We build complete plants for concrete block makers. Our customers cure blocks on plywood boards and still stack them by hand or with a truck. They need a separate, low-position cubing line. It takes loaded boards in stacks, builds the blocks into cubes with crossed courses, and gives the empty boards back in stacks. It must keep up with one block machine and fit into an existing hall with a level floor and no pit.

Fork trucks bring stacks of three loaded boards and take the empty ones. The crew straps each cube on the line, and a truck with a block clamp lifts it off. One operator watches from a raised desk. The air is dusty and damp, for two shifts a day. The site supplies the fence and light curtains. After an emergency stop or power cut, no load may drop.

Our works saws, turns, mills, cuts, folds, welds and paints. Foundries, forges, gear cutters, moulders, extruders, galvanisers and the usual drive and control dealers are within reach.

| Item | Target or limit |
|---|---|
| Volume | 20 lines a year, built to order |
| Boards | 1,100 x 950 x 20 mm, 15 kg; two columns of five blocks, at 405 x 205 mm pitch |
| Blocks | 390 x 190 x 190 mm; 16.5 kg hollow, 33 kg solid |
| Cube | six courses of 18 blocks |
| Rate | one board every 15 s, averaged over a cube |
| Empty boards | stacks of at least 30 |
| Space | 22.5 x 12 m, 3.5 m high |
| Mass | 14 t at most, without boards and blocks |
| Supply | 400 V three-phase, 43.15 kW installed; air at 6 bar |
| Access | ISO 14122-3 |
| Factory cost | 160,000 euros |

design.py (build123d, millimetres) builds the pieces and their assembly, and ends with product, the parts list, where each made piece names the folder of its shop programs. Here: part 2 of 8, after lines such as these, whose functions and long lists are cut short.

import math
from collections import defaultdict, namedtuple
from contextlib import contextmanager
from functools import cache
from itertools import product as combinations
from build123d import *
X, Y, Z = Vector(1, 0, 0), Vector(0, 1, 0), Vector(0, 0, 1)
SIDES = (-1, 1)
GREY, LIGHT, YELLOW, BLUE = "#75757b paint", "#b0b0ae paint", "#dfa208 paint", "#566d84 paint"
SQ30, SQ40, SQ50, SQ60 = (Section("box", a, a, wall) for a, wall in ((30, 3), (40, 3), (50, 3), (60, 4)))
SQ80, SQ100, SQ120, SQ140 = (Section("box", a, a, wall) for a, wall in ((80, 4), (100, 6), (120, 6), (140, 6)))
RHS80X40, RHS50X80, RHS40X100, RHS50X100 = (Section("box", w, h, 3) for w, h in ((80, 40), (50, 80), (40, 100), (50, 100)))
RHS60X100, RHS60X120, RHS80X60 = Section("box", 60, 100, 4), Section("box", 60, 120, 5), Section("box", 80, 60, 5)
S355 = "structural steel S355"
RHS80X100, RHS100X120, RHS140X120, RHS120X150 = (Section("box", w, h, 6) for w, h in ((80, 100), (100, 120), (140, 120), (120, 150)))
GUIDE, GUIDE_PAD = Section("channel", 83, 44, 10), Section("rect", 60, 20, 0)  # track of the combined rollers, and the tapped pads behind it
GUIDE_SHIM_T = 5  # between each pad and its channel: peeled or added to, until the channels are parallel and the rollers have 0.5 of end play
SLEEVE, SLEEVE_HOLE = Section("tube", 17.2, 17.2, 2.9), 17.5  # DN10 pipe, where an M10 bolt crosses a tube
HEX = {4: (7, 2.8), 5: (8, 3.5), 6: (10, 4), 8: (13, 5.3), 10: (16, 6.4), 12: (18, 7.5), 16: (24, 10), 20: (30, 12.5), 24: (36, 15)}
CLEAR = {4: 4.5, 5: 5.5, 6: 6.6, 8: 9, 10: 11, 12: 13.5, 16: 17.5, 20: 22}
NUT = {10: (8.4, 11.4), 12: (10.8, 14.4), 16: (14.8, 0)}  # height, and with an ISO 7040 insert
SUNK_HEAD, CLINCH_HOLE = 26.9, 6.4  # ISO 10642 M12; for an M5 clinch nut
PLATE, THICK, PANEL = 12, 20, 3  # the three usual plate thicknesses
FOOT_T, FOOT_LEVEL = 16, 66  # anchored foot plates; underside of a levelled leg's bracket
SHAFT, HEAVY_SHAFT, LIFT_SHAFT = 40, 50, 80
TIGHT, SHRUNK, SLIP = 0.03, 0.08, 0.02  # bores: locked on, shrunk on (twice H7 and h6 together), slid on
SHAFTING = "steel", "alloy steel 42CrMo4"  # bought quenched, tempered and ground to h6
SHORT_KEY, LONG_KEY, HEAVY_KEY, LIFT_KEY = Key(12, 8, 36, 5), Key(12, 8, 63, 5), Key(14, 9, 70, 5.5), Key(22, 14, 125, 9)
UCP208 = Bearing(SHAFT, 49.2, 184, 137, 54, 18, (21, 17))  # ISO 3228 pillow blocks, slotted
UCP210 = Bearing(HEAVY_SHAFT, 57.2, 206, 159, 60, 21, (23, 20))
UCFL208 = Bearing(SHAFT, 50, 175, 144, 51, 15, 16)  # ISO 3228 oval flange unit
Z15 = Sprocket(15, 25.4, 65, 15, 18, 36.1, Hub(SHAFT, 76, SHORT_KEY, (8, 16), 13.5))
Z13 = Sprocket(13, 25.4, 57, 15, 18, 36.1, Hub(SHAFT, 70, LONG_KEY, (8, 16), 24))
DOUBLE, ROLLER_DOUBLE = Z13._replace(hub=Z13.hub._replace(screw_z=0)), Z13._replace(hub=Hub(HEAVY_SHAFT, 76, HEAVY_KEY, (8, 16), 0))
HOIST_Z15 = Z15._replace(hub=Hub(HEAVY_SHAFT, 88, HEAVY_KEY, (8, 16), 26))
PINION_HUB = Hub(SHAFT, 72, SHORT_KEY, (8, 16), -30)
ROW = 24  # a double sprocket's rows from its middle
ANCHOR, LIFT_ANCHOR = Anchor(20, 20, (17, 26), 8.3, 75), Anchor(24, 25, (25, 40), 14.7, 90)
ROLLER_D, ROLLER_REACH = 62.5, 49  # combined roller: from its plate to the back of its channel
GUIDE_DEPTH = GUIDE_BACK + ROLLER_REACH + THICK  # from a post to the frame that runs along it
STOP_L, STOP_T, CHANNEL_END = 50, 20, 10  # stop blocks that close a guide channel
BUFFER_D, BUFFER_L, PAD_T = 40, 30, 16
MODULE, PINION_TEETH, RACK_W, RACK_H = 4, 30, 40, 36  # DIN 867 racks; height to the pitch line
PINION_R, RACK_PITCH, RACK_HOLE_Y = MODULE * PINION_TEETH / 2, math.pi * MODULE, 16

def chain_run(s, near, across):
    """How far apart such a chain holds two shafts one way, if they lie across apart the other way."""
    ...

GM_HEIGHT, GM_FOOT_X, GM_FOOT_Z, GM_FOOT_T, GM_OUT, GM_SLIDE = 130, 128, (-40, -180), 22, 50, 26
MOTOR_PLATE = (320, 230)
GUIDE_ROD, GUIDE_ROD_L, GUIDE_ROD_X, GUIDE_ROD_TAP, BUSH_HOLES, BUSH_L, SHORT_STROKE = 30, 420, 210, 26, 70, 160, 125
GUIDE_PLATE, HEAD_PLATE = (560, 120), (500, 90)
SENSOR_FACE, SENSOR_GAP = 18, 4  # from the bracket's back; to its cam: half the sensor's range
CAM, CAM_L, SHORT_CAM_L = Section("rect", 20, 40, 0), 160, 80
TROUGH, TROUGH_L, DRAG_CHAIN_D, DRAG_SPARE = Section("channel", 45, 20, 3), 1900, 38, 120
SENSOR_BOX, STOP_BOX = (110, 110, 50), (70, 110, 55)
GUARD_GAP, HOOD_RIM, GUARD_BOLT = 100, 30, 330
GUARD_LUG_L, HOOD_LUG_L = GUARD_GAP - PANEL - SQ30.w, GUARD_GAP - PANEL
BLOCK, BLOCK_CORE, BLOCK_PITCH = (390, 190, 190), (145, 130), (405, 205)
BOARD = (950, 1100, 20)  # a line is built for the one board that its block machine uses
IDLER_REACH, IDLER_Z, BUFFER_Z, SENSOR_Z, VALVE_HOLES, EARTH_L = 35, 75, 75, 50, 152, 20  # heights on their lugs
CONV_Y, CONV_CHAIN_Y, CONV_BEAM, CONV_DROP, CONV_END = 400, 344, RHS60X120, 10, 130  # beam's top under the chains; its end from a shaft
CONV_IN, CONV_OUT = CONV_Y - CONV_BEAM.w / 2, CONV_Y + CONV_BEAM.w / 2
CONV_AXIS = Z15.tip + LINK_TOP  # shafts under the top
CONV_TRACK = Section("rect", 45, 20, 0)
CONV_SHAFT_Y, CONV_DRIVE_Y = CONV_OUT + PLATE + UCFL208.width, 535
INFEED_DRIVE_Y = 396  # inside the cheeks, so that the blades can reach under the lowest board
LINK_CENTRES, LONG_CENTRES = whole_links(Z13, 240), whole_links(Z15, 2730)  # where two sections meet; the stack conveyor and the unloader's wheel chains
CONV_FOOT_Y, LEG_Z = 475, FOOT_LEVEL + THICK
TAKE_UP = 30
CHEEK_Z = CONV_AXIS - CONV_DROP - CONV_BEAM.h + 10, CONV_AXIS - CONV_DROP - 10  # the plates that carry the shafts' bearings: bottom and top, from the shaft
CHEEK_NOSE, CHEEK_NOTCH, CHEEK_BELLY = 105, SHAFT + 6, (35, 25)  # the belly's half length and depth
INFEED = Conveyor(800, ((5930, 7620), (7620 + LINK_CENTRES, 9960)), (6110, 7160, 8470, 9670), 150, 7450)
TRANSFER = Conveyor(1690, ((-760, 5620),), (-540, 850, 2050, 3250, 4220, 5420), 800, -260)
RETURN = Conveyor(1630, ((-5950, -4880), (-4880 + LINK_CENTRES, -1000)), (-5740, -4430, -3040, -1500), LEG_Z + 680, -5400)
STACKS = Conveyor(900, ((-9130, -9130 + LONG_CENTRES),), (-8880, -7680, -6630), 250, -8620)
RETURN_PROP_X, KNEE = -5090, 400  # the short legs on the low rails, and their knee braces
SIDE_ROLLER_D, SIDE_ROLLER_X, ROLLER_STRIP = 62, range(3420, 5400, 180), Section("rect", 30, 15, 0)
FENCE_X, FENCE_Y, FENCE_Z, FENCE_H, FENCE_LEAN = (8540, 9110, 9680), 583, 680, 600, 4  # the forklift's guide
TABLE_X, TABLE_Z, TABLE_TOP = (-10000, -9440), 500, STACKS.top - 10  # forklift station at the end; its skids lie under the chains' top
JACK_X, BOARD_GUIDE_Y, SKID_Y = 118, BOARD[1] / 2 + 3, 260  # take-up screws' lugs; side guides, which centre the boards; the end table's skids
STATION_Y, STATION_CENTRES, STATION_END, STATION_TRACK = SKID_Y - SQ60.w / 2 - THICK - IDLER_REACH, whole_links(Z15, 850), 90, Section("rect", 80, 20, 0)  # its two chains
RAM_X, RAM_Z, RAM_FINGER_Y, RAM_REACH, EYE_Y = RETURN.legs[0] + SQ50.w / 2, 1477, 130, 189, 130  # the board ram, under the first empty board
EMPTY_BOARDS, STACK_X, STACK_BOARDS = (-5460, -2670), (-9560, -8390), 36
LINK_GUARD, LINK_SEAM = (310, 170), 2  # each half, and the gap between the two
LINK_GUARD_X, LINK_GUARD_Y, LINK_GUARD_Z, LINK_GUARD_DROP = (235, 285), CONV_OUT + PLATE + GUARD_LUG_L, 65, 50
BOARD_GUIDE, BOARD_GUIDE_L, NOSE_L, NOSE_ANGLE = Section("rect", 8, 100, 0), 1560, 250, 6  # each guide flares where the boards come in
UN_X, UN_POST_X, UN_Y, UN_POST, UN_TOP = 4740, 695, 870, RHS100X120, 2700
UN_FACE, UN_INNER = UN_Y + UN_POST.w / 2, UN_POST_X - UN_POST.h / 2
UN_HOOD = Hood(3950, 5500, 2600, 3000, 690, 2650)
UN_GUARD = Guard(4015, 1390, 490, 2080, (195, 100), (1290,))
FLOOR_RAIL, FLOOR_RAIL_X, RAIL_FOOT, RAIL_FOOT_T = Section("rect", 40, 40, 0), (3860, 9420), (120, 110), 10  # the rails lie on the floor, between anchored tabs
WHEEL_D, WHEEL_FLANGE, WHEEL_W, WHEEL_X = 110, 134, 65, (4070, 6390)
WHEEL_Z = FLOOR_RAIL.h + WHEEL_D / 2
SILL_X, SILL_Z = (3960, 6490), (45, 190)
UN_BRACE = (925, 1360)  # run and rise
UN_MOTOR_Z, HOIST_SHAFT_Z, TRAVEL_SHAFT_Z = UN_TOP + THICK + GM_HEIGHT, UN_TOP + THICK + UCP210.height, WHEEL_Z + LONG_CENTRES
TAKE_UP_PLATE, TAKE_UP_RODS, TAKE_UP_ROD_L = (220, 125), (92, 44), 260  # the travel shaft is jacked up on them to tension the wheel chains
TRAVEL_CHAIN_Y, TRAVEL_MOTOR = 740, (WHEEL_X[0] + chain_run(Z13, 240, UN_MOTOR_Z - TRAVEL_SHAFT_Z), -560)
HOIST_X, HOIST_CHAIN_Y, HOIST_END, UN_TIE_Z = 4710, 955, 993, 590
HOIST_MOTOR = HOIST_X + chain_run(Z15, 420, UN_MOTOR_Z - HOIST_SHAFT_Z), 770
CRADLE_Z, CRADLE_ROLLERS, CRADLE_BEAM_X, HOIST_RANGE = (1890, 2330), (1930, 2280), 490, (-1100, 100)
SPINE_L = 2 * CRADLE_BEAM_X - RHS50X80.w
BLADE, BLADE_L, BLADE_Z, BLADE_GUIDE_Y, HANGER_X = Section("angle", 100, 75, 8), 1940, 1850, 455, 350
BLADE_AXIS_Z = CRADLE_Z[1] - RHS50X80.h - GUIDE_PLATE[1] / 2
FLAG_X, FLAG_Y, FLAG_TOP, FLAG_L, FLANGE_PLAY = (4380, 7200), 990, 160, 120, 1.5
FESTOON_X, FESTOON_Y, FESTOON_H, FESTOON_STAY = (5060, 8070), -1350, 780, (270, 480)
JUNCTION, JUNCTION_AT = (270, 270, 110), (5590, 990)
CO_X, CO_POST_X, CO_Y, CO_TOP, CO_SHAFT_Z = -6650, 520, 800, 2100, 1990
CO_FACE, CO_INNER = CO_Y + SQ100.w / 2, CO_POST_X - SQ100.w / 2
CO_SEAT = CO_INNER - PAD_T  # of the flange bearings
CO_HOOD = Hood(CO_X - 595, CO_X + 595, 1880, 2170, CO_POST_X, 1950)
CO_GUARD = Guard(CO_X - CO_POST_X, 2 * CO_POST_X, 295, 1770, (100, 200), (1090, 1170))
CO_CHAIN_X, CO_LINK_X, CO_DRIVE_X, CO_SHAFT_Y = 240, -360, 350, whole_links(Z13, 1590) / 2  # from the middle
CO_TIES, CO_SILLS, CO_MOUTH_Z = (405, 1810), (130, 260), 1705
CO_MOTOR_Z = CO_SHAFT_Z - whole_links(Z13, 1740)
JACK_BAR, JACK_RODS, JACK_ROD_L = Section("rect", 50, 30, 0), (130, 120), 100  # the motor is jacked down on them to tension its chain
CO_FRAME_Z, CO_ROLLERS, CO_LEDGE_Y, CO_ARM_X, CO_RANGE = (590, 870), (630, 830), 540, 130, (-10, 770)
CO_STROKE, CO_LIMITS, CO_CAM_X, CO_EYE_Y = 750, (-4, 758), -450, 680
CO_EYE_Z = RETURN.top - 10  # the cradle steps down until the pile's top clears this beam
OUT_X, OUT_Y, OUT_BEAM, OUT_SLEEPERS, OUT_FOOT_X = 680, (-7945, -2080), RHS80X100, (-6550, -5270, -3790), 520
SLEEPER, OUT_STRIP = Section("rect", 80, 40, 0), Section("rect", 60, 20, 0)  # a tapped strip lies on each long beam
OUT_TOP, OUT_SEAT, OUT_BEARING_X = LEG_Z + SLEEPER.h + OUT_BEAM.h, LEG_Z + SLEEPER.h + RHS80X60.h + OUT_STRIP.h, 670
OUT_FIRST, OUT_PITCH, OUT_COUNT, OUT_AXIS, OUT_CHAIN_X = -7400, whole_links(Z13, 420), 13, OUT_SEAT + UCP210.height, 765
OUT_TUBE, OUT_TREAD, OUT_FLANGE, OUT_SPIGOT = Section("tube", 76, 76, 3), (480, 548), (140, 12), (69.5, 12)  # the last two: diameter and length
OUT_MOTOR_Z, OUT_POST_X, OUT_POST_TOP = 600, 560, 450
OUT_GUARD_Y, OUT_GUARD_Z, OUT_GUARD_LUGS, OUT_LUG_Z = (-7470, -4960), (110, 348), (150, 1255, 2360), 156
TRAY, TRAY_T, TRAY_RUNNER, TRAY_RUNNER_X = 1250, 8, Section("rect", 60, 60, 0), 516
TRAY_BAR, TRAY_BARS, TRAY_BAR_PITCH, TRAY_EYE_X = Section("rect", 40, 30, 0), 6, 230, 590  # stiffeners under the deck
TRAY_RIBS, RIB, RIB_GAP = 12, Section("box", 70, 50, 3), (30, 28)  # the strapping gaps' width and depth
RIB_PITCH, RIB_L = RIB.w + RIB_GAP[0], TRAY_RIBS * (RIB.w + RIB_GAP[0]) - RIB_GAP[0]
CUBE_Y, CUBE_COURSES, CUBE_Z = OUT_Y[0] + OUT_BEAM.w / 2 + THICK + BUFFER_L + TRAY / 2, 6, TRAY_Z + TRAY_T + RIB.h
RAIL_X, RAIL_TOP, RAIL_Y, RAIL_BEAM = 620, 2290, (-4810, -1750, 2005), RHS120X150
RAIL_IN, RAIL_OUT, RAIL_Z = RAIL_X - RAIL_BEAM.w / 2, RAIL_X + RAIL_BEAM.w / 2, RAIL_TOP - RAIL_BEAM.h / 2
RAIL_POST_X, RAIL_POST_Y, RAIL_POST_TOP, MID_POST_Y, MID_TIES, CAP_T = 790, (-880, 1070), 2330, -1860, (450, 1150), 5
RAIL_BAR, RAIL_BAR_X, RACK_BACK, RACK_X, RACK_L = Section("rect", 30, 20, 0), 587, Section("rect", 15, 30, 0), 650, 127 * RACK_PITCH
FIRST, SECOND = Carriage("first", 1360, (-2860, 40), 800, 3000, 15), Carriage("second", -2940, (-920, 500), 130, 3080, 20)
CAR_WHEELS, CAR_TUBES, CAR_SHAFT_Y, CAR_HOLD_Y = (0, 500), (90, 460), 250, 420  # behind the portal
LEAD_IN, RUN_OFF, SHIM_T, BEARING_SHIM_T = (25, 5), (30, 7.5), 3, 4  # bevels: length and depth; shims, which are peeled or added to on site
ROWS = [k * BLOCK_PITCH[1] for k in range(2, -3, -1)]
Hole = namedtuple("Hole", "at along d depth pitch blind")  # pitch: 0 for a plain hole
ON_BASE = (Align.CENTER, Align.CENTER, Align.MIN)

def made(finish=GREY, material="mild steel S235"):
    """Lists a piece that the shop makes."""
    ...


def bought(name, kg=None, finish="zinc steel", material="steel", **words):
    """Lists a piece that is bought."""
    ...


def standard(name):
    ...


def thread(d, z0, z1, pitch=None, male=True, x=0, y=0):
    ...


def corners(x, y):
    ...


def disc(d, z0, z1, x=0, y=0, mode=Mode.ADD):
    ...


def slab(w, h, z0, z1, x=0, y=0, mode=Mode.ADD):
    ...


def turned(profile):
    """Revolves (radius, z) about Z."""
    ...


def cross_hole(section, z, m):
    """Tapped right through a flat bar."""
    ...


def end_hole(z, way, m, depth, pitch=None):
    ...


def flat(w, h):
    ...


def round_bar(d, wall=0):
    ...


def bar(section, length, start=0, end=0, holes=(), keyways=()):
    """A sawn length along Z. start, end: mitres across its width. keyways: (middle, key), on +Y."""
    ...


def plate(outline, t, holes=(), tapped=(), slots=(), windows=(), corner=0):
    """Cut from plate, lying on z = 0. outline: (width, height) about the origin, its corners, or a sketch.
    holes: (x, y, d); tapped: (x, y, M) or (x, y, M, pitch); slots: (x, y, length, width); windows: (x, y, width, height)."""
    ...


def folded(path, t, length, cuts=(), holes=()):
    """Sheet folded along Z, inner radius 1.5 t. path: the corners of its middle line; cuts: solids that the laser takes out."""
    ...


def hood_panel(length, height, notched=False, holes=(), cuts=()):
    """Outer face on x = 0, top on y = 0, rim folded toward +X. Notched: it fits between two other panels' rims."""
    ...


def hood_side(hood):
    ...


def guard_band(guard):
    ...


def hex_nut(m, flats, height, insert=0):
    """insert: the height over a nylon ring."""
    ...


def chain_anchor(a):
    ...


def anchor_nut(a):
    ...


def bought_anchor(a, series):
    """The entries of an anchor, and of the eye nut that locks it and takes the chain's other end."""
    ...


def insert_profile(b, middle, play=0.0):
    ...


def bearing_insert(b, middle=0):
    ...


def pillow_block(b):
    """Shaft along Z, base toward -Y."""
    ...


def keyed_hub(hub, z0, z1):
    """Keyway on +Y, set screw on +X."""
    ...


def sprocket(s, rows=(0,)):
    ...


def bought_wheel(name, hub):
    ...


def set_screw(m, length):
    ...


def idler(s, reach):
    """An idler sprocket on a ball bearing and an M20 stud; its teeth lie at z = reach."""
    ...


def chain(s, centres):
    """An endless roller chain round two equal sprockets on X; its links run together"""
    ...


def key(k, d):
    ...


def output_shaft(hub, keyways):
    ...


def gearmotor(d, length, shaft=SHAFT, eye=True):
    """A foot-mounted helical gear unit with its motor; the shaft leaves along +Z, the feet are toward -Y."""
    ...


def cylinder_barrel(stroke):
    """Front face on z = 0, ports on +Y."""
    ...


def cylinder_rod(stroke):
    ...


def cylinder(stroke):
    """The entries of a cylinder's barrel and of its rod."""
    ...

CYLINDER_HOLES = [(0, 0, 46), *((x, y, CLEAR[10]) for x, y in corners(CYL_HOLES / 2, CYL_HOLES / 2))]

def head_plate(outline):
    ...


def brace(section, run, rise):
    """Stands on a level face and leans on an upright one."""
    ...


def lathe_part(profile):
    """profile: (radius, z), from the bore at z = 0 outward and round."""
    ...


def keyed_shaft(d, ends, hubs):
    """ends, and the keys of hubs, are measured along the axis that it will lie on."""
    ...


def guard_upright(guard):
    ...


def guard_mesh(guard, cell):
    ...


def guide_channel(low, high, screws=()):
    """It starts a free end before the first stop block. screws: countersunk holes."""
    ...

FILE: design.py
@standard("ISO10642 M12x30")
def make_sunk_screw_m12x30():
    with BuildPart() as piece:
        add(turned([(0, -30), (6, -30), (6, 6 - SUNK_HEAD / 2), (SUNK_HEAD / 2, 0), (0, 0)]))
        with BuildSketch() as socket:
            RegularPolygon(4, 6, major_radius=False)
        extrude(socket.sketch, -4.5, mode=Mode.SUBTRACT)
    return piece.part


@standard("ISO4026 M8x16")
def make_set_screw_m8():
    return set_screw(*Z15.hub.screw)


@standard("CLINCH M5")
def make_clinch_nut():
    with BuildPart() as piece:
        add(turned([(2.5, -0.9), (CLINCH_HOLE / 2, -0.9), (CLINCH_HOLE / 2, 0), (4.35, 0), (4.35, 2), (2.5, 2)]))
    return piece.part


@standard("ISO7040 M12")
def make_lock_nut_m12():
    return hex_nut(12, HEX[12][0], *NUT[12])


def parallel_key(k):
    return bought(f"parallel key DIN 6885 A {k.w} x {k.h} x {k.length}, C45", finish="steel")


@parallel_key(SHORT_KEY)
def make_short_key():
    return key(SHORT_KEY, SHAFT)


@parallel_key(LONG_KEY)
def make_long_key():
    return key(LONG_KEY, SHAFT)


@parallel_key(HEAVY_KEY)
def make_heavy_key():
    return key(HEAVY_KEY, HEAVY_SHAFT)


@parallel_key(LIFT_KEY)
def make_lift_key():
    return key(LIFT_KEY, LIFT_SHAFT)


@bought("weld-on earth stud M8 with serrated nut and ring lug", finish="steel")
def make_earth_stud():
    with BuildPart() as piece:
        disc(18, 0, 6)
        with BuildSketch(Plane.XY.offset(6)) as nut:
            RegularPolygon(HEX[8][0] / 2, 6, major_radius=False)
        extrude(nut.sketch, 8)
        disc(8, 14, EARTH_L)
    return piece.part


@bought("pillow block bearing UCP208", 1.3, GREY, "cast iron")
def make_pillow_block():
    return pillow_block(UCP208)


@bought("pillow block bearing UCP208", 0.6, "steel")
def make_pillow_insert():
    return bearing_insert(UCP208)


@bought("pillow block bearing UCP210", 1.9, GREY, "cast iron")
def make_heavy_pillow_block():
    return pillow_block(UCP210)


@bought("pillow block bearing UCP210", 0.8, "steel")
def make_heavy_pillow_insert():
    return bearing_insert(UCP210)


@bought("flange bearing UCFL208", 1, GREY, "cast iron")
def make_flange_bearing():
    b = UCFL208
    with BuildPart() as piece:
        with BuildSketch() as oval:
            with Locations((-b.pitch / 2, 0), (b.pitch / 2, 0)):
                Circle((b.length - b.pitch) / 2)
            Polygon((b.pitch / 2 + 7, 13.5), (24, 43.5), (-24, 43.5), (-b.pitch / 2 - 7, 13.5), (-b.pitch / 2 - 7, -13.5), (-24, -43.5), (24, -43.5), (b.pitch / 2 + 7, -13.5), align=None)
        extrude(oval.sketch, b.base)
        disc(2 * b.height, 0, b.width - 8)
        disc(b.bore * 1.35 + 0.1, 0, b.width, mode=Mode.SUBTRACT)
        add(turned(insert_profile(b, 26, 0.05)), mode=Mode.SUBTRACT)
        for s in SIDES:
            disc(b.hole, 0, b.base, s * b.pitch / 2, mode=Mode.SUBTRACT)
    return piece.part


@bought("flange bearing UCFL208", 0.6, "steel")
def make_flange_insert():
    return bearing_insert(UCFL208, 26)


@bought_wheel("sprocket 16B-1 z15", Z15.hub)
def make_sprocket():
    return sprocket(Z15)


@bought_wheel("sprocket 16B-1 z13", Z13.hub)
def make_drive_sprocket():
    return sprocket(Z13)


@bought_wheel("sprocket 16B-1 z15", HOIST_Z15.hub)
def make_hoist_sprocket():
    return sprocket(HOIST_Z15)


@bought_wheel("double sprocket z13 for two 16B-1 chains", DOUBLE.hub)
def make_double_sprocket():
    return sprocket(DOUBLE, (-ROW, ROW))


@bought_wheel("double sprocket z13 for two 16B-1 chains", ROLLER_DOUBLE.hub)
def make_roller_sprocket():
    return sprocket(ROLLER_DOUBLE, (-ROW, ROW))


@bought("idler sprocket 16B-1 z15 on a ball bearing, stud M20", finish="blackened steel", threads=[thread(20, 0, -THICK)])
def make_idler():
    return idler(Z15, IDLER_REACH)


@bought_wheel("spur pinion m4 z30, hardened", PINION_HUB)
def make_pinion():
    """A tooth stands on -Y, the keyway on +Y."""
    angle = math.radians(20)
    base = PINION_R * math.cos(angle)
    involute = lambda a: math.tan(a) - a
    half = lambda r: math.pi / 2 / PINION_TEETH - 0.1 / PINION_R + involute(angle) - involute(math.acos(min(base / r, 1)))
    radii = [PINION_R + MODULE * k for k in (-1.25, -0.8, -0.3, 0.3, 1)]
    flanks = [(r, s * half(r)) for s in SIDES for r in radii[::-s]]
    points = [Vector(0, -r).rotate(Axis.Z, math.degrees(a) + k * 360 / PINION_TEETH) for k in range(PINION_TEETH) for r, a in flanks]
    with BuildPart() as piece:
        extrude(Face(Wire.make_polygon(points)), RACK_W / 2, both=True)
        keyed_hub(PINION_HUB, -RACK_W, RACK_W / 2)
    return piece.part


@bought("combined track roller 62.5, C0 35 kN, axial roller set by an eccentric, stud M20", 0.9, "steel", threads=[thread(20, 0, -THICK)])
def make_guide_roller():
    nose = ROLLER_REACH - GUIDE.wall - 0.25
    with BuildPart() as piece:
        add(turned([(0, -THICK), (10, -THICK), (10, 0), (20, 0), (20, 3), (ROLLER_D / 2, 3), (ROLLER_D / 2, 33), (ROLLER_D / 2 - 2, 35), (11, 35), (11, nose), (0, nose)]))
    return piece.part


@bought("rubber buffer 40 x 30, stud M12", 0.1, "black rubber", "rubber NR", threads=[thread(12, 0, -THICK)])
def make_buffer():
    with BuildPart() as piece:
        add(turned([(0, -THICK), (6, -THICK), (6, 0), (BUFFER_D / 2, 0), (BUFFER_D / 2, BUFFER_L - 3), (BUFFER_D / 2 - 3, BUFFER_L), (0, BUFFER_L)]))
    return piece.part


@bought("levelling foot M20 with lock nut and anchor plate", 1.3, GREY, threads=[thread(20, FOOT_LEVEL, FOOT_LEVEL + 70)])
def make_levelling_foot():
    with BuildPart() as piece:
        slab(80, 110, 0, 10)
        disc(20, 10, FOOT_LEVEL + 70)
        with BuildSketch(Plane.XY.offset(FOOT_LEVEL)) as nut:
            RegularPolygon(15, 6, major_radius=False)
        extrude(nut.sketch, -18)
        for s in SIDES:
            disc(14, 0, 10, y=s * 38, mode=Mode.SUBTRACT)
    return piece.part


SLOW = "helical gear motor 2.2 kW 400 V 4.9 A, i = 60, spring brake, encoder, IP55, on a slotted base"
FAST = "helical gear motor 3 kW 400 V 6.6 A, i = 23, spring brake, encoder, IP55, on a slotted base"


@bought(SLOW, 58, BLUE, "cast iron")
def make_slow_gearmotor():
    return gearmotor(190, 370)


@bought(SLOW, 58, GREY, "cast iron")
def make_grey_gearmotor():
    return gearmotor(190, 370, eye=False)


@bought(SLOW, 2, "steel")
def make_slow_output():
    return output_shaft(Z13.hub, [GM_OUT])


@bought(FAST, 60, BLUE, "cast iron")
def make_fast_gearmotor():
    return gearmotor(190, 390)


@bought(FAST, 2, "steel")
def make_fast_output():
    return output_shaft(Z13.hub, [GM_OUT])


HOIST = "helical gear motor 4 kW 400 V 8.5 A, i = 31, spring brake, encoder, IP55, on a slotted base"


@bought(HOIST, 78, BLUE, "cast iron")
def make_hoist_gearmotor():
    return gearmotor(225, 440, HEAVY_SHAFT)


@bought(HOIST, 2.5, "steel")
def make_hoist_output():
    return output_shaft(HOIST_Z15.hub, [GM_OUT])


@cylinder(SHORT_STROKE)[0]
def make_short_cylinder():
    return cylinder_barrel(SHORT_STROKE)


@cylinder(SHORT_STROKE)[1]
def make_short_piston():
    return cylinder_rod(SHORT_STROKE)


@bought("flanged guide bush 30 x 45 x 160, self-lubricating bronze liner, with wipers", 1.3, "steel")
def make_guide_bush():
    with BuildPart() as piece:
        with BuildSketch() as flange:
            SlotOverall(BUSH_HOLES + 20, 50)
        extrude(flange.sketch, -10)
        disc(45, THICK - BUSH_L, THICK)
        disc(GUIDE_ROD + 0.1, THICK - BUSH_L, THICK, mode=Mode.SUBTRACT)
        for s in SIDES:
            disc(CLEAR[8], -10, 0, s * BUSH_HOLES / 2, mode=Mode.SUBTRACT)
    return piece.part


SENSOR_THREAD = [thread(18, 0, -45, 1)]


def barrel_sensor():
    """Looks along +Z; its M12 plug is at the back."""
    with BuildPart() as piece:
        add(turned([(0, -58), (6, -58), (6, -45), (9, -45), (9, 0), (12, 0), (12, 4), (8, 4), (8, SENSOR_FACE - 6), (0, SENSOR_FACE - 6)]))
    return piece.part


@bought("photoelectric sensor M18, 24 V PNP, IP67", 0.06, "chrome", "brass", threads=SENSOR_THREAD)
def make_photo_eye():
    return barrel_sensor()


@bought("inductive limit sensor M18, range 8, 24 V PNP, IP67", 0.06, "chrome", "brass", threads=SENSOR_THREAD)
def make_limit_sensor():
    return barrel_sensor()


@bought("valve island: spring-centred 5/3 valves, 24 V 2 W a coil, pilot check valves with bleed buttons, throttles, silencers, fieldbus node", 1.6, "#30343a plastic", "aluminium")
def make_valve_island():
    """Without power its cylinders stop where they are, and drop nothing."""
    with BuildPart() as piece:
        slab(170, 70, 0, 11)
        slab(130, 70, 11, 35)
        for k in range(4):
            slab(26, 66, 35, 70, x=(k - 1.5) * 31)
        for s in SIDES:
            disc(CLEAR[5], 0, 11, s * VALVE_HOLES / 2, mode=Mode.SUBTRACT)
    return piece.part


def device(w, h, depth, face=None):
    """A case on two screwed ears; face: a raised field on its front."""
    with BuildPart() as piece:
        with BuildSketch() as case:
            RectangleRounded(w, h, 4)
        extrude(case.sketch, depth)
        slab(min(w, 30), h + 44, 0, 6)
        if face:
            slab(*face, depth, depth + 4)
        for s in SIDES:
            disc(CLEAR[5], 0, 6, y=s * (h / 2 + 12), mode=Mode.SUBTRACT)
    return piece.part


@bought("sensor box, 8 inputs on M12 sockets, 24 V, fieldbus, IP67", 0.4, "#30343a plastic", "PA6")
def make_sensor_box():
    return device(*SENSOR_BOX, (SENSOR_BOX[0] - 30, SENSOR_BOX[1] - 30))


@bought("emergency stop station, two break contacts, 24 V, IP65", 0.25, "#b01c14 plastic", "PC")
def make_stop_station():
    lid = STOP_BOX[2]
    with BuildPart() as piece:
        add(device(*STOP_BOX))
        add(turned([(0, lid), (14, lid), (14, lid + 16), (20, lid + 18), (20, lid + 26), (13, lid + 31), (0, lid + 32)]))
    return piece.part


def shim(size):
    return bought(f"pack of steel shims {size}, in leaves of 0.1 to 1", finish="steel")


@shim(f"36 x 36 x {SHIM_T}")
def make_shim_pack():
    return plate((36, 36), SHIM_T, [(0, 0, CLEAR[12])], corner=8)


@shim(f"for UCP208, {BEARING_SHIM_T} thick")
def make_bearing_shim():
    return plate((UCP208.length, UCP208.width), BEARING_SHIM_T, [(s * UCP208.pitch / 2, 0, CLEAR[12]) for s in SIDES])


@shim(f"80 x 80 x {GUIDE_SHIM_T}")
def make_gear_shim():
    """Two lie under each foot of the lift's gear unit, and one on each pad of a guide channel."""
    return plate((80, 80), GUIDE_SHIM_T, [(0, 0, CLEAR[20])], corner=8)


# ======================================================================== Pieces that several stations share
@made()
def make_foot_plate():
    return plate((230, 230), FOOT_T, [(x, y, CLEAR[16]) for x, y in corners(90, 90)], corner=10)  # M16 anchors


@made()
def make_small_foot():
    return plate((150, 150), PLATE, [(x, y, CLEAR[12]) for x, y in corners(55, 55)], corner=8)


MOTOR_BOLTS = [(x, y, 12) for x, y in corners(GM_FOOT_X, (GM_FOOT_Z[0] - GM_FOOT_Z[1]) / 2)]


@made()
def make_motor_plate():
    return plate(MOTOR_PLATE, THICK, tapped=MOTOR_BOLTS, corner=10)


@made(LIGHT)
def make_guide_plate():
    return plate(GUIDE_PLATE, THICK, CYLINDER_HOLES + [(s * GUIDE_ROD_X, 0, 45.5) for s in SIDES], [(s * GUIDE_ROD_X + k * BUSH_HOLES / 2, 0, 8) for s, k in combinations(SIDES, SIDES)])


@made(LIGHT)
def make_head_plate():
    return head_plate(HEAD_PLATE)


@made()
def make_stop_block():
    return bar(flat(GUIDE.w - 2 * GUIDE.wall - 3, STOP_T), STOP_L, holes=[Hole(Vector(0, STOP_T / 2, STOP_L / 2), -Y, CLEAR[16], STOP_T, 0, False)])


@made()
def make_stop_pad():
    return bar(GUIDE_PAD, GUIDE_PAD.w, holes=[cross_hole(GUIDE_PAD, GUIDE_PAD.w / 2, 16)])


@made()
def make_buffer_lug():
    return plate([(-28, 0), (28, 0), (28, BUFFER_Z + 30), (-28, BUFFER_Z + 30)], THICK, tapped=[(0, BUFFER_Z, 12)])


@made()
def make_idler_lug():
    return plate([(-30, 0), (30, 0), (30, IDLER_Z + 30), (-30, IDLER_Z + 30)], THICK, tapped=[(0, IDLER_Z, 20)])


@made()
def make_sensor_bracket():
    return plate([(-22, 0), (22, 0), (22, SENSOR_Z + 22), (-22, SENSOR_Z + 22)], 6, tapped=[(0, SENSOR_Z, 18, 1)])


@made()
def make_limit_cam():
    return bar(CAM, CAM_L)


@made()
def make_short_limit_cam():
    return bar(CAM, SHORT_CAM_L)


def ear_plate(size):
    """Takes the two screws of a case of this size."""
    return plate((40, size[1] + 50), PLATE, tapped=[(0, s * (size[1] / 2 + 12), 5) for s in SIDES], corner=6)


@made()
def make_box_plate():
    return ear_plate(SENSOR_BOX)


@made()
def make_valve_plate():
    return plate((180, 80), 6, tapped=[(s * VALVE_HOLES / 2, 0, 5) for s in SIDES])


@made()
def make_bearing_pad():
    return plate((200, 80), THICK, tapped=[(s * UCP208.pitch / 2, 0, 12) for s in SIDES])


@made(LIGHT)
def make_anchor_lug():
    return plate([(-35, -105), (35, -105), (35, 28), (-35, 28)], ANCHOR.lug, tapped=[(0, 0, ANCHOR.m)])


@bought_anchor(ANCHOR, "16B-1")[0]
def make_chain_anchor():
    return chain_anchor(ANCHOR)


@bought_anchor(ANCHOR, "16B-1")[1]
def make_anchor_nut():
    return anchor_nut(ANCHOR)


@made()
def make_guard_lug():
    return bar(round_bar(30), GUARD_LUG_L, holes=[end_hole(GUARD_LUG_L, -Z, 10, 25)])


@made()
def make_guard_sleeve():
    return bar(SLEEVE, SQ30.h)


@made()
def make_hood_lug():
    """It also hangs the unloader's feeler disc."""
    return bar(round_bar(30), HOOD_LUG_L, holes=[end_hole(HOOD_LUG_L, -Z, 10, 25)])


# ======================================================================== The work: boards and blocks
def blocks(places):
    with BuildPart() as piece:
        with BuildSketch() as plan:
            with Locations(*places):
                Rectangle(*BLOCK[:2])
                with GridLocations(BLOCK[0] / 2 - 10, 1, 2, 1):
                    RectangleRounded(*BLOCK_CORE, 15, mode=Mode.SUBTRACT)
        extrude(plan.sketch, BLOCK[2])
    return piece.part


CONCRETE = dict(finish="#505050 paint", material="concrete", prop=True)
TIMBER = dict(finish="#cdb595 paint", material="plywood", prop=True)


@bought("ten hollow concrete blocks 390 x 190 x 190", 165, **CONCRETE)
def make_board_load():
    return blocks([(s * BLOCK_PITCH[0] / 2, y) for s in SIDES for y in ROWS])


@bought("hollow concrete block 390 x 190 x 190", 16.5, **CONCRETE)
def make_block():
    return blocks([(0, 0)])


@bought("production board 1100 x 950 x 20", 15, **TIMBER)
def make_board():
    with BuildPart() as piece:
        Box(*BOARD, align=ON_BASE)
    return piece.part


# ======================================================================== Chain conveyors
def beam_length(section):
    return section[1] - section[0] - 2 * CONV_END


def beam_z(c):
    return c.top - CONV_DROP - CONV_BEAM.h / 2


def leg(c):
    return bar(RHS60X100, beam_z(c) - CONV_BEAM.h / 2 - LEG_Z)


def low_rail(a, b):
    return bar(RHS50X100, b - a - RHS60X100.h)


def motor_z(c):
    return c.rail + RHS50X100.h / 2 + THICK + GM_HEIGHT


def drive_shaft_x(c):
    """Two sections are driven where they meet, one at its discharge end."""
    return c.sections[0][len(c.sections) - 1]


def motor_x(c):
    return drive_shaft_x(c) + chain_run(Z13, c.motor - drive_shaft_x(c), c.top - CONV_AXIS - motor_z(c))


def drive_centres(c):
    return math.hypot(motor_x(c) - drive_shaft_x(c), c.top - CONV_AXIS - motor_z(c))


def cheek_outline(nose, underside):
    """The shaft lies on the origin, and the beam is toward +X. underside: its corners between the nose and the beam."""
    (bottom, top), end = CHEEK_Z, CONV_END + 70
    return [(-nose, bottom + 20), (20 - nose, bottom), *underside, (end, bottom), (end, top), (20 - nose, top), (-nose, top - 20)]


@made()
def make_head_cheek():
    """The shaft drops in from above, and the belly under it carries the drive chain's pull."""
    (bottom, top), (half, depth), bolt = CHEEK_Z, CHEEK_BELLY, UCFL208.pitch / 2
    outline = cheek_outline(CHEEK_NOSE, [(-half, bottom - depth), (half, bottom - depth), (CHEEK_NOSE - 20, bottom)])
    return plate(outline, PLATE, tapped=[(s * bolt, 0, 12) for s in SIDES], slots=[(0, top, CHEEK_NOTCH, 2 * top + CHEEK_NOTCH)])


@made()
def make_tail_cheek():
    """The shaft comes in from below."""
    bottom, half, high = CHEEK_Z[0], (CHEEK_NOTCH + TAKE_UP) / 2, CHEEK_NOTCH / 2
    outline = cheek_outline(CHEEK_NOSE + TAKE_UP / 3, [(-half, bottom), (-half, high), (half, high), (half, bottom)])
    return plate(outline, PLATE, slots=[(s * UCFL208.pitch / 2, 0, TAKE_UP + CLEAR[12], CLEAR[12]) for s in SIDES])


@made()
def make_jack_lug():
    return plate([(-20, 0), (20, 0), (20, 32), (-20, 32)], PLATE, tapped=[(0, 14, 12)])


@made()
def make_foot_bracket():
    return plate([(-60, CONV_IN - CONV_FOOT_Y - 10), (60, CONV_IN - CONV_FOOT_Y - 10), (60, -30), (30, 32), (-30, 32), (-60, -30)], THICK, tapped=[(0, 0, 20)])


@made()
def make_conveyor_tie():
    return bar(SQ50, 2 * CONV_IN)


@made()
def make_motor_tie():
    return bar(RHS50X100, 2 * (CONV_Y - RHS50X100.w / 2))


CARRYING_HUBS = {s * CONV_CHAIN_Y: Z15.hub for s in SIDES}


@made(*SHAFTING)
def make_head_shaft():
    """Its two inner keyways take the forklift station's sprockets on the stack conveyor."""
    return keyed_shaft(SHAFT, (-CONV_SHAFT_Y, CONV_DRIVE_Y + LONG_KEY.length / 2 + 3), {**CARRYING_HUBS, **{s * STATION_Y: Z15.hub for s in SIDES}, CONV_DRIVE_Y: Z13.hub})


@made(*SHAFTING)
def make_infeed_head_shaft():
    """Every tail shaft is the same piece, with the two outer keyways empty."""
    return keyed_shaft(SHAFT, (-CONV_SHAFT_Y, CONV_SHAFT_Y), {**CARRYING_HUBS, -INFEED_DRIVE_Y: Z13.hub, INFEED_DRIVE_Y: Z13.hub})


@bought("roller chain 16B-1", finish="blackened steel")
def make_link_chain():
    """It also drives the unloader's travel shaft."""
    return chain(Z13, LINK_CENTRES)

@made()
def make_link_guard():
    with BuildSketch() as outline:
        with Locations((LINK_SEAM / 2, 0)):
            Rectangle(*LINK_GUARD, align=(Align.MIN, Align.CENTER))
        fillet(outline.vertices().group_by(Axis.X)[-1], 25)
    return plate(outline.sketch, PANEL, [(x, LINK_GUARD_Z, CLEAR[10]) for x in LINK_GUARD_X])


@made()
def make_infeed_beam():
    return bar(CONV_BEAM, beam_length(INFEED.sections[0]))


@made("steel")
def make_infeed_track():
    return bar(CONV_TRACK, beam_length(INFEED.sections[0]))


@bought("roller chain 16B-1", finish="blackened steel")
def make_infeed_chain():
    return chain(Z15, INFEED.sections[0][1] - INFEED.sections[0][0])


@made()
def make_loading_beam():
    return bar(CONV_BEAM, beam_length(INFEED.sections[1]))


@made("steel")
def make_loading_track():
    return bar(CONV_TRACK, beam_length(INFEED.sections[1]))


@bought("roller chain 16B-1", finish="blackened steel")
def make_loading_chain():
    return chain(Z15, INFEED.sections[1][1] - INFEED.sections[1][0])


@made()
def make_feed_beam():
    return bar(CONV_BEAM, beam_length(RETURN.sections[0]))


@made("steel")
def make_feed_track():
    return bar(CONV_TRACK, beam_length(RETURN.sections[0]))


@bought("roller chain 16B-1", finish="blackened steel")
def make_feed_chain():
    return chain(Z15, RETURN.sections[0][1] - RETURN.sections[0][0])


@made()
def make_return_beam():
    return bar(CONV_BEAM, beam_length(RETURN.sections[1]))


@made("steel")
def make_return_track():
    return bar(CONV_TRACK, beam_length(RETURN.sections[1]))


@bought("roller chain 16B-1", finish="blackened steel")
def make_return_chain():
    return chain(Z15, RETURN.sections[1][1] - RETURN.sections[1][0])


@made()
def make_stack_beam():
    return bar(CONV_BEAM, beam_length(STACKS.sections[0]))


@made("steel")
def make_stack_track():
    return bar(CONV_TRACK, beam_length(STACKS.sections[0]))


@bought("roller chain 16B-1", finish="blackened steel")
def make_stack_chain():
    """It also drives the unloader's wheels."""
    return chain(Z15, STACKS.sections[0][1] - STACKS.sections[0][0])


@bought("roller chain 16B-1", finish="blackened steel")
def make_transfer_chain():
    return chain(Z15, TRANSFER.sections[0][1] - TRANSFER.sections[0][0])


@made()
def make_infeed_leg():
    return leg(INFEED)


@made()
def make_transfer_leg():
    return leg(TRANSFER)


@made()
def make_return_leg():
    return leg(RETURN)


@bought("roller chain 16B-1", finish="blackened steel")
def make_return_drive_chain():
    return chain(Z13, drive_centres(RETURN))


@made()
def make_stack_leg():
    """It also props the empty-board conveyor on its low rails."""
    return leg(STACKS)


@bought("roller chain 16B-1", finish="blackened steel")
def make_stack_drive_chain():
    """It also drives the support plate."""
    return chain(Z13, drive_centres(STACKS))


@made()
def make_infeed_rail():
    return low_rail(*INFEED.legs[0:2])


@made()
def make_infeed_middle_rail():
    return low_rail(*INFEED.legs[1:3])


@made()
def make_transfer_rail():
    return low_rail(*TRANSFER.legs[1:3])


@made()
def make_transfer_short_rail():
    """It also lies across the forklift station's legs, and under the rear platform's sides."""
    return low_rail(*TRANSFER.legs[3:5])


@made()
def make_return_rail():
    return low_rail(*RETURN.legs[1:3])


@made()
def make_return_last_rail():
    return low_rail(*RETURN.legs[2:4])


@made()
def make_transfer_beam():
    return bar(CONV_BEAM, beam_length(TRANSFER.sections[0]) / 2)


@made()
def make_roller_strip():
    end = ROLLER_STRIP.w / 2
    holes = [cross_hole(ROLLER_STRIP, x - SIDE_ROLLER_X[0] + end, 12) for x in SIDE_ROLLER_X]
    return bar(ROLLER_STRIP, SIDE_ROLLER_X[-1] - SIDE_ROLLER_X[0] + 2 * end, holes=holes)


@made(LIGHT)
def make_ram_finger():
    """It reaches over the shaft, just under the chains' top."""
    low, top = -HEAD_PLATE[1] / 2, RETURN.top - 4 - RAM_Z
    return plate([(0, low), (THICK, low), (THICK, top - 34), (RAM_REACH, top - 34), (RAM_REACH, top), (10, top), (0, top - 10)], THICK)


@made("steel")
def make_transfer_track():
    return bar(CONV_TRACK, beam_length(TRANSFER.sections[0]) / 2)


@bought("track roller 62, sealed, stud M12", 0.5, "zinc steel", threads=[thread(12, 0, -14)])
def make_side_roller():
    with BuildPart() as piece:
        add(turned([(0, -14), (6, -14), (6, 0), (10, 0), (10, 14), (SIDE_ROLLER_D / 2, 14), (SIDE_ROLLER_D / 2, 40), (10, 40), (10, 46), (0, 46)]))
    return piece.part


@made()
def make_fence_arm():
    length = FENCE_Y - CONV_OUT + 40 * math.tan(math.radians(FENCE_LEAN))
    return bar(SQ50, length, end=-FENCE_LEAN)


@made()
def make_fence_post():
    return bar(RHS50X100, FENCE_H)


@made()
def make_fence_rail():
    return bar(RHS40X100, FENCE_X[-1] - FENCE_X[0] + 180)


@made()
def make_knee_brace():
    return bar(RHS80X40, math.hypot(KNEE, KNEE), -45, 45)


@made()
def make_guide_arm():
    return bar(SQ40, BOARD_GUIDE_Y - CONV_OUT)


@made()
def make_board_guide():
    return bar(BOARD_GUIDE, BOARD_GUIDE_L)


@made()
def make_guide_nose():
    return bar(BOARD_GUIDE, NOSE_L, NOSE_ANGLE)


@made()
def make_board_ear():
    return plate([(-110, 0), (110, 0), (110, 100), (95, 190), (-95, 190), (-110, 100)], 6, corner=10)


@made()
def make_table_leg():
    return bar(RHS60X100, TABLE_Z - LEG_Z)


@made()
def make_table_rail():
    return low_rail(*TABLE_X)


@made()
def make_table_beam():
    return bar(RHS60X120, TABLE_X[1] - TABLE_X[0] + 100)


@made()
def make_skid_post():
    return bar(RHS50X100, TABLE_TOP - SQ60.h - TABLE_Z - 50 - RHS60X120.h)


SKID_END, STATION_IDLER_X = STACK_X[0] - BOARD[0] / 2 - BUFFER_L - THICK, STACKS.sections[0][0] - STATION_CENTRES


@made()
def make_skid():
    return bar(SQ60, STACKS.sections[0][0] - 50 - SKID_END)


@made("steel")
def make_station_track():
    return bar(STATION_TRACK, STATION_CENTRES - 2 * STATION_END)


@bought("roller chain 16B-1", finish="blackened steel")
def make_station_chain():
    return chain(Z15, STATION_CENTRES)


@bought("stack of 36 production boards", 15 * STACK_BOARDS, **TIMBER)
def make_board_stack():
    with BuildPart() as piece:
        Box(*BOARD[:2], BOARD[2] * STACK_BOARDS, align=ON_BASE)
    return piece.part


# ======================================================================== Unloader
@made("steel")
def make_floor_rail():
    return bar(FLOOR_RAIL, FLOOR_RAIL_X[1] - FLOOR_RAIL_X[0])


@made()
def make_rail_foot():
    half, length = RAIL_FOOT[0] / 2, RAIL_FOOT[1]
    return plate([(-half, 0), (half, 0), (half, length), (-half, length)], RAIL_FOOT_T, [(s * 35, length / 2, CLEAR[16]) for s in SIDES], corner=6)


@made()
def make_limit_flag():
    """The travel sensor passes over its lip."""
    t, lip = 5, 42
    return folded([(0, 0), (0, FLAG_TOP - RAIL_FOOT_T - t / 2), (lip, FLAG_TOP - RAIL_FOOT_T - t / 2)], t, FLAG_L)


@made()
def make_sill_web():
    notch, (x0, x1), (z0, z1) = SHAFT / 2 + 3, SILL_X, SILL_Z
    notches = [p for x in WHEEL_X for p in ((x - notch, z0), (x - notch, WHEEL_Z + notch), (x + notch, WHEEL_Z + notch), (x + notch, z0))]
    return plate([(x0, z0), *notches, (x1, z0), (x1, z1), (x0, z1)], PLATE, tapped=[(x + s * UCFL208.pitch / 2, WHEEL_Z, 12) for x in WHEEL_X for s in SIDES])


@made()
def make_sill_top():
    return bar(flat(UN_POST.w - 2 * PLATE, THICK), SILL_X[1] - SILL_X[0])


@made()
def make_gantry_post():
    return bar(UN_POST, UN_TOP - SILL_Z[1])


@made()
def make_gantry_beam():
    return bar(SQ100, 2 * UN_INNER)


@made()
def make_gantry_tie():
    return bar(RHS60X100, 2 * UN_INNER)


@made()
def make_gantry_joist():
    return bar(RHS50X100, 2 * UN_Y - SQ100.w)


@made()
def make_gantry_brace():
    return brace(SQ80, *UN_BRACE)


@made()
def make_take_up_base():
    """Its two middle holes take a bearing of the hoist shaft instead."""
    return plate(TAKE_UP_PLATE, THICK, tapped=[(x, y, 16) for x, y in (*corners(*TAKE_UP_RODS), *((s * UCP210.pitch / 2, 0) for s in SIDES))], corner=8)


@made()
def make_take_up_plate():
    return plate(TAKE_UP_PLATE, THICK, [(x, y, CLEAR[16]) for x, y in corners(*TAKE_UP_RODS)], [(s * UCP208.pitch / 2, 0, 12) for s in SIDES], corner=8)


@made("steel", "steel C45")
def make_rail_wheel():
    bore, tread, flange, lip = (SHAFT - SHRUNK) / 2, WHEEL_D / 2, WHEEL_FLANGE / 2, (WHEEL_W - FLOOR_RAIL.w) / 2 - FLANGE_PLAY
    return lathe_part([(bore + 1, 0), (flange - 1, 0), (flange, 1), (flange, lip), (tread, lip), (tread, WHEEL_W - lip), (flange, WHEEL_W - lip),
                       (flange, WHEEL_W - 1), (flange - 1, WHEEL_W), (bore + 1, WHEEL_W), (bore, WHEEL_W - 1), (bore, 1)])


AXLE_END = UN_FACE + UCFL208.width


@made(*SHAFTING)
def make_drive_axle():
    """The idle wheels have it too."""
    return keyed_shaft(SHAFT, (TRAVEL_CHAIN_Y - 25, AXLE_END), {TRAVEL_CHAIN_Y: Z15.hub})


@made(*SHAFTING)
def make_travel_shaft():
    return keyed_shaft(SHAFT, (-UN_FACE, UN_FACE), {-TRAVEL_CHAIN_Y: Z15.hub, TRAVEL_MOTOR[1]: Z13.hub, TRAVEL_CHAIN_Y: Z15.hub})


@made(*SHAFTING)
def make_hoist_shaft():
    return keyed_shaft(HEAVY_SHAFT, (-HOIST_END, HOIST_END), dict.fromkeys((-HOIST_CHAIN_Y, HOIST_MOTOR[1], HOIST_CHAIN_Y), HOIST_Z15.hub))


@bought("roller chain 16B-1", finish="blackened steel")
def make_hoist_drive_chain():
    return chain(Z15, math.hypot(HOIST_MOTOR[0] - HOIST_X, UN_MOTOR_Z - HOIST_SHAFT_Z))


@made("steel", S355)
def make_gantry_channel():
    return guide_channel(CRADLE_ROLLERS[0] + HOIST_RANGE[0], CRADLE_ROLLERS[1] + HOIST_RANGE[1])


def roller_plate(heights, rollers, width=80):
    return plate([(-width / 2, heights[0]), (width / 2, heights[0]), (width / 2, heights[1]), (-width / 2, heights[1])], THICK, tapped=[(0, z, 20) for z in rollers])


@made()
def make_cradle_end():
    return roller_plate([z - CRADLE_Z[0] for z in CRADLE_Z], [z - CRADLE_Z[0] for z in CRADLE_ROLLERS])


@made()
def make_cradle_rail():
    return bar(RHS50X80, 2 * (UN_INNER - GUIDE_DEPTH))


@made()
def make_cradle_strut():
    return bar(SQ40, CRADLE_Z[1] - CRADLE_Z[0] - 2 * RHS50X80.h)


@made(LIGHT)
def make_cradle_spine():
    """It is also a ledge of the collector's cradle."""
    return bar(RHS50X80, SPINE_L)


@made(LIGHT)
def make_feeler_disc():
    with BuildSketch() as outline:
        Circle(110)
    return plate(outline.sketch, 6, tapped=[(0, 70, 18, 1)])


@made(LIGHT)
def make_blade_plate():
    return head_plate((2 * HANGER_X + RHS60X100.h, HEAD_PLATE[1]))


@made(LIGHT)
def make_blade_hanger():
    return bar(RHS60X100, BLADE_AXIS_Z + HEAD_PLATE[1] / 2 - BLADE_Z - 40)


@made(LIGHT, S355)
def make_blade():
    return bar(BLADE, BLADE_L, 50, -50)


@made(YELLOW)
def make_gantry_hood_side():
    return hood_side(UN_HOOD)


@made(YELLOW)
def make_gantry_hood_end():
    return hood_panel(2 * (UN_FACE + GUARD_GAP - PANEL), UN_HOOD.top - UN_HOOD.bottom, True)


@made()
def make_gantry_guard_upright():
    return guard_upright(UN_GUARD)


@made()
def make_gantry_guard_rail():
    """The cube lift's guards have it too."""
    return bar(SQ30, UN_GUARD.length - SQ30.w)


@made(YELLOW)
def make_gantry_band():
    return guard_band(UN_GUARD)


@made()
def make_junction_plate():
    return plate((JUNCTION[0] + 40, JUNCTION[1] + 50), 6, tapped=[(0, s * (JUNCTION[1] / 2 + 12), 5) for s in SIDES], corner=6)


@bought("junction box IP65 with terminals and remote I/O, 400 V 25 A", 4, GREY)
def make_junction_box():
    return device(*JUNCTION, (JUNCTION[0] - 30, JUNCTION[1] - 30))


@made()
def make_festoon_post():
    return bar(SQ40, FESTOON_H - PLATE)


@made()
def make_festoon_rail():
    return bar(SQ40, FESTOON_X[1] - FESTOON_X[0] - SQ40.w)


@made()
def make_festoon_stay():
    return brace(SQ40, FESTOON_STAY[0] - SQ40.w / 2, FESTOON_STAY[1] - 60)


GANTRY_TROUGH_Y = FESTOON_Y + (SQ40.w + TROUGH.w) / 2


# ======================================================================== Board collector
CO_TRACK = CO_ROLLERS[0] + CO_RANGE[0], CO_ROLLERS[1] + CO_RANGE[1]


@made()
def make_collector_post():
    return bar(SQ100, CO_TOP - PLATE)


@made()
def make_flange_pad():
    return plate((190, 70), PAD_T, tapped=[(s * UCFL208.pitch / 2, 0, 12) for s in SIDES])


@made()
def make_collector_foot():
    return plate((150, 200), PLATE, [(x, y, CLEAR[12]) for x, y in corners(50, 78)], corner=8)


@made()
def make_collector_beam():
    return bar(RHS60X100, 2 * CO_Y - SQ100.w)


@made()
def make_collector_tie():
    return bar(SQ50, 2 * CO_INNER)


@made()
def make_collector_sill():
    return bar(RHS60X100, 2 * CO_INNER)


@made()
def make_jack_bar():
    reach = JACK_RODS[0] - RHS60X100.h / 2
    return bar(JACK_BAR, reach + JACK_BAR.w / 2, holes=[cross_hole(JACK_BAR, reach, 16)])


@made()
def make_jack_motor_plate():
    return plate((MOTOR_PLATE[0], 2 * JACK_RODS[1] + 50), THICK, [(x, y, CLEAR[16]) for x, y in corners(*JACK_RODS)], MOTOR_BOLTS, corner=10)


@made()
def make_collector_eye_arm():
    """From the upper tie's inner face, and down to the eye's bracket."""
    reach, drop = CO_Y - SQ50.w / 2 - CO_EYE_Y, CO_TIES[1] - CO_EYE_Z - SENSOR_Z
    return plate([(0, 18), (-reach - 20, 18), (-reach - 20, -drop), (20 - reach, -drop), (20 - reach, -18), (0, -18)], PLATE)


@made("steel", S355)
def make_collector_channel():
    return guide_channel(*CO_TRACK)


@made()
def make_collector_end():
    return roller_plate([z - CO_FRAME_Z[0] for z in CO_FRAME_Z], [z - CO_FRAME_Z[0] for z in CO_ROLLERS], 70)


@made()
def make_collector_rail():
    return bar(RHS50X80, 2 * (CO_INNER - GUIDE_DEPTH))


@made()
def make_collector_arm():
    return bar(SQ60, CO_Y - CO_LEDGE_Y - RHS50X80.w)


@made()
def make_collector_yoke():
    return bar(RHS50X80, 2 * CO_LEDGE_Y - RHS50X80.w)


@made(*SHAFTING)
def make_collector_shaft():
    return keyed_shaft(SHAFT, (4 - CO_SEAT, CO_SEAT - 4), {CO_LINK_X: Z13.hub, -CO_CHAIN_X: Z15.hub, CO_CHAIN_X: Z15.hub, CO_DRIVE_X: Z13.hub})


@bought("roller chain 16B-1", finish="blackened steel")
def make_collector_link_chain():
    return chain(Z13, 2 * CO_SHAFT_Y)


@bought("roller chain 16B-1", finish="blackened steel")
def make_collector_drive_chain():
    return chain(Z13, CO_SHAFT_Z - CO_MOTOR_Z)


@made(YELLOW)
def make_collector_hood_side():
    return hood_side(CO_HOOD)


@made(YELLOW)
def make_collector_hood_end():
    return hood_panel(2 * (CO_FACE + GUARD_GAP - PANEL), CO_HOOD.top - CO_HOOD.bottom, True)


@made()
def make_collector_guard_upright():
    return guard_upright(CO_GUARD)


@made()
def make_collector_guard_rail():
    return bar(SQ30, CO_GUARD.length - SQ30.w)


@made(LIGHT)
def make_collector_guard_bar():
    return bar(flat(8, 30), CO_GUARD.length - SQ30.w)


@made(YELLOW)
def make_collector_band():
    return guard_band(CO_GUARD)


@bought("expanded steel mesh, 2 mm, cut to size", finish=GREY)
def make_collector_mesh():
    return guard_mesh(CO_GUARD, (145, 110))


# ======================================================================== Outfeed
OUT_ROLLERS = [OUT_FIRST + k * OUT_PITCH for k in range(OUT_COUNT)]
OUT_START, OUT_FACE = OUT_Y[0] + OUT_BEAM.w / 2, OUT_X + OUT_BEAM.w / 2


@made()
def make_outfeed_beam():
    return bar(RHS80X60, OUT_Y[1] - OUT_Y[0] - OUT_BEAM.w)


@made()
def make_outfeed_strip():
    holes = [cross_hole(OUT_STRIP, y - OUT_START + s * UCP210.pitch / 2, 16) for y in OUT_ROLLERS for s in SIDES]
    return bar(OUT_STRIP, OUT_Y[1] - OUT_Y[0] - OUT_BEAM.w, holes=holes)


@made()
def make_outfeed_end():
    return bar(OUT_BEAM, 2 * OUT_FACE)


@made(GREY, S355)
def make_sleeper():
    return bar(SLEEPER, 2 * OUT_FACE + 40)


@made()
def make_outfeed_tie():
    return bar(SQ30, OUT_Y[1] - OUT_Y[0] - OUT_BEAM.w)


@made()
def make_end_post():
    return bar(OUT_BEAM, OUT_POST_TOP - CAP_T - OUT_TOP)


@made()
def make_end_post_cap():
    return cap(OUT_BEAM)


@made(LIGHT)
def make_pedestal():
    return bar(RHS100X120, OUT_MOTOR_Z - GM_HEIGHT - THICK - OUT_TOP)


@made(*SHAFTING)
def make_roller_shaft():
    return keyed_shaft(HEAVY_SHAFT, (-OUT_BEARING_X - UCP210.width / 2, OUT_CHAIN_X + HEAVY_KEY.length / 2 + 3), {OUT_CHAIN_X: ROLLER_DOUBLE.hub})


@made(LIGHT)
def make_roller_tube():
    """It carries no load, and lies on the wheels' spigots."""
    return bar(OUT_TUBE, 2 * OUT_TREAD[0] - 0.5)


@made(LIGHT, S355)
def make_roller_wheel():
    bore, spigot, tread, flange = (HEAVY_SHAFT - SHRUNK) / 2, OUT_SPIGOT[0] / 2, WHEEL_D / 2, OUT_FLANGE[0] / 2
    face = OUT_SPIGOT[1]
    step = face + OUT_TREAD[1] - OUT_TREAD[0]
    width = step + OUT_FLANGE[1]
    return lathe_part([(bore + 1, 0), (spigot - 1, 0), (spigot, 1), (spigot, face), (tread - 2, face), (tread, face + 2), (tread, step), (flange - 1, step), (flange, step + 1),
                       (flange, width - 1), (flange - 1, width), (bore + 1, width), (bore, width - 1), (bore, 1)])


@bought("roller chain 16B-1", finish="blackened steel")
def make_roller_chain():
    return chain(Z13, OUT_PITCH)


OUT_GUARD_X = OUT_FACE + GUARD_GAP


@made()
def make_chain_guard():
    """Its outer face lies on x = 0."""
    t, (low, high) = PANEL, OUT_GUARD_Z
    screws = [Hole(Vector(0, OUT_LUG_Z, z), X, CLEAR[10], t, 0, False) for z in OUT_GUARD_LUGS]
    return folded([(t / 2, low), (t / 2, high - t / 2), (90, high - t / 2)], t, OUT_GUARD_Y[1] - OUT_GUARD_Y[0], holes=screws)


@made("#8b8b8b paint")
def make_tray_deck():
    return plate((TRAY, TRAY), TRAY_T, corner=15)


@made("#8b8b8b paint")
def make_tray_runner():
    return bar(TRAY_RUNNER, TRAY - 20)


@made("#8b8b8b paint")
def make_tray_bar():
    return bar(TRAY_BAR, 2 * TRAY_RUNNER_X - TRAY_RUNNER.w)


@made("#8b8b8b paint")
def make_tray_rib():
    """Slotted across for the straps: what is left between the slots makes the studs."""
    (width, depth), tube = RIB_GAP, bar(RIB, RIB_L)
    slots = [k * RIB_PITCH - width / 2 for k in range(1, TRAY_RIBS)]
    with BuildPart() as piece:
        add(tube)
        with Locations(*[(0, RIB.h / 2, z) for z in slots]):
            Box(RIB.w, 2 * depth, width, mode=Mode.SUBTRACT)
    piece.part.stock = {**tube.stock, "slots": (slots, width, depth)}
    return piece.part


@bought("cube of hollow concrete blocks, six crossed courses", 1700, **CONCRETE)
def make_cube():
    long, short, h = 3 * BLOCK[0], 6 * BLOCK[1], BLOCK[2]
    with BuildPart() as piece:
        for k in range(CUBE_COURSES):
            slab(*((long, short) if k % 2 else (short, long)), k * h, (k + 1) * h)
        for s in SIDES:
            slab(long, h, h, 2 * h, y=s * 1.5 * h, mode=Mode.SUBTRACT)
        with BuildSketch(Plane.XY.offset(CUBE_COURSES * h)) as cores:
            with GridLocations(BLOCK[0], BLOCK[1], 3, 6), GridLocations(BLOCK[0] / 2 - 10, 1, 2, 1):
                RectangleRounded(*BLOCK_CORE, 15)
        extrude(cores.sketch, -h, mode=Mode.SUBTRACT)
    return piece.part


# ======================================================================== Overhead rail
def rail_bar_ends(c):
    return c.y + c.range[0] - WHEEL_D / 2 - BUFFER_L, c.y + c.range[1] + CAR_WHEELS[1] + WHEEL_D / 2 + BUFFER_L


def rack_span(pinion, first, last):
    """Start and length of a rack that has a gap at the pinion, and meets it from first to last with as much to spare at each end."""
    length = math.ceil((last - first) / RACK_L) * RACK_L
    return pinion - round((length - first - last) / 2 / RACK_PITCH) * RACK_PITCH, length


def carriage_rack(c):
    return rack_span(c.y + CAR_SHAFT_Y, *c.range)


def cap(section):
    return plate((section.w, section.h), CAP_T, corner=2 * section.wall)


@made()
def make_rear_rail_beam():
    return bar(RAIL_BEAM, RAIL_Y[2] - RAIL_Y[1])


@made()
def make_front_rail_beam():
    return bar(RAIL_BEAM, RAIL_Y[1] - RAIL_Y[0])


@made()
def make_rail_post():
    return bar(SQ120, RAIL_POST_TOP - FOOT_T - CAP_T)


@made()
def make_rail_post_cap():
    return cap(SQ120)


@made()
def make_rail_stub():
    return bar(SQ100, RAIL_POST_X - SQ120.w / 2 - RAIL_OUT)


@made()
def make_cable_shelf():
    return bar(TROUGH, TROUGH_L)


@made()
def make_stop_beam():
    """It also ties the rear ends of the rail beams."""
    return bar(RHS50X100, 2 * RAIL_IN)


@made("steel", S355)
def make_rear_rail_bar():
    return bar(RAIL_BAR, rail_bar_ends(FIRST)[1] - rail_bar_ends(FIRST)[0])


@made("steel", S355)
def make_front_rail_bar():
    return bar(RAIL_BAR, rail_bar_ends(SECOND)[1] - rail_bar_ends(SECOND)[0])
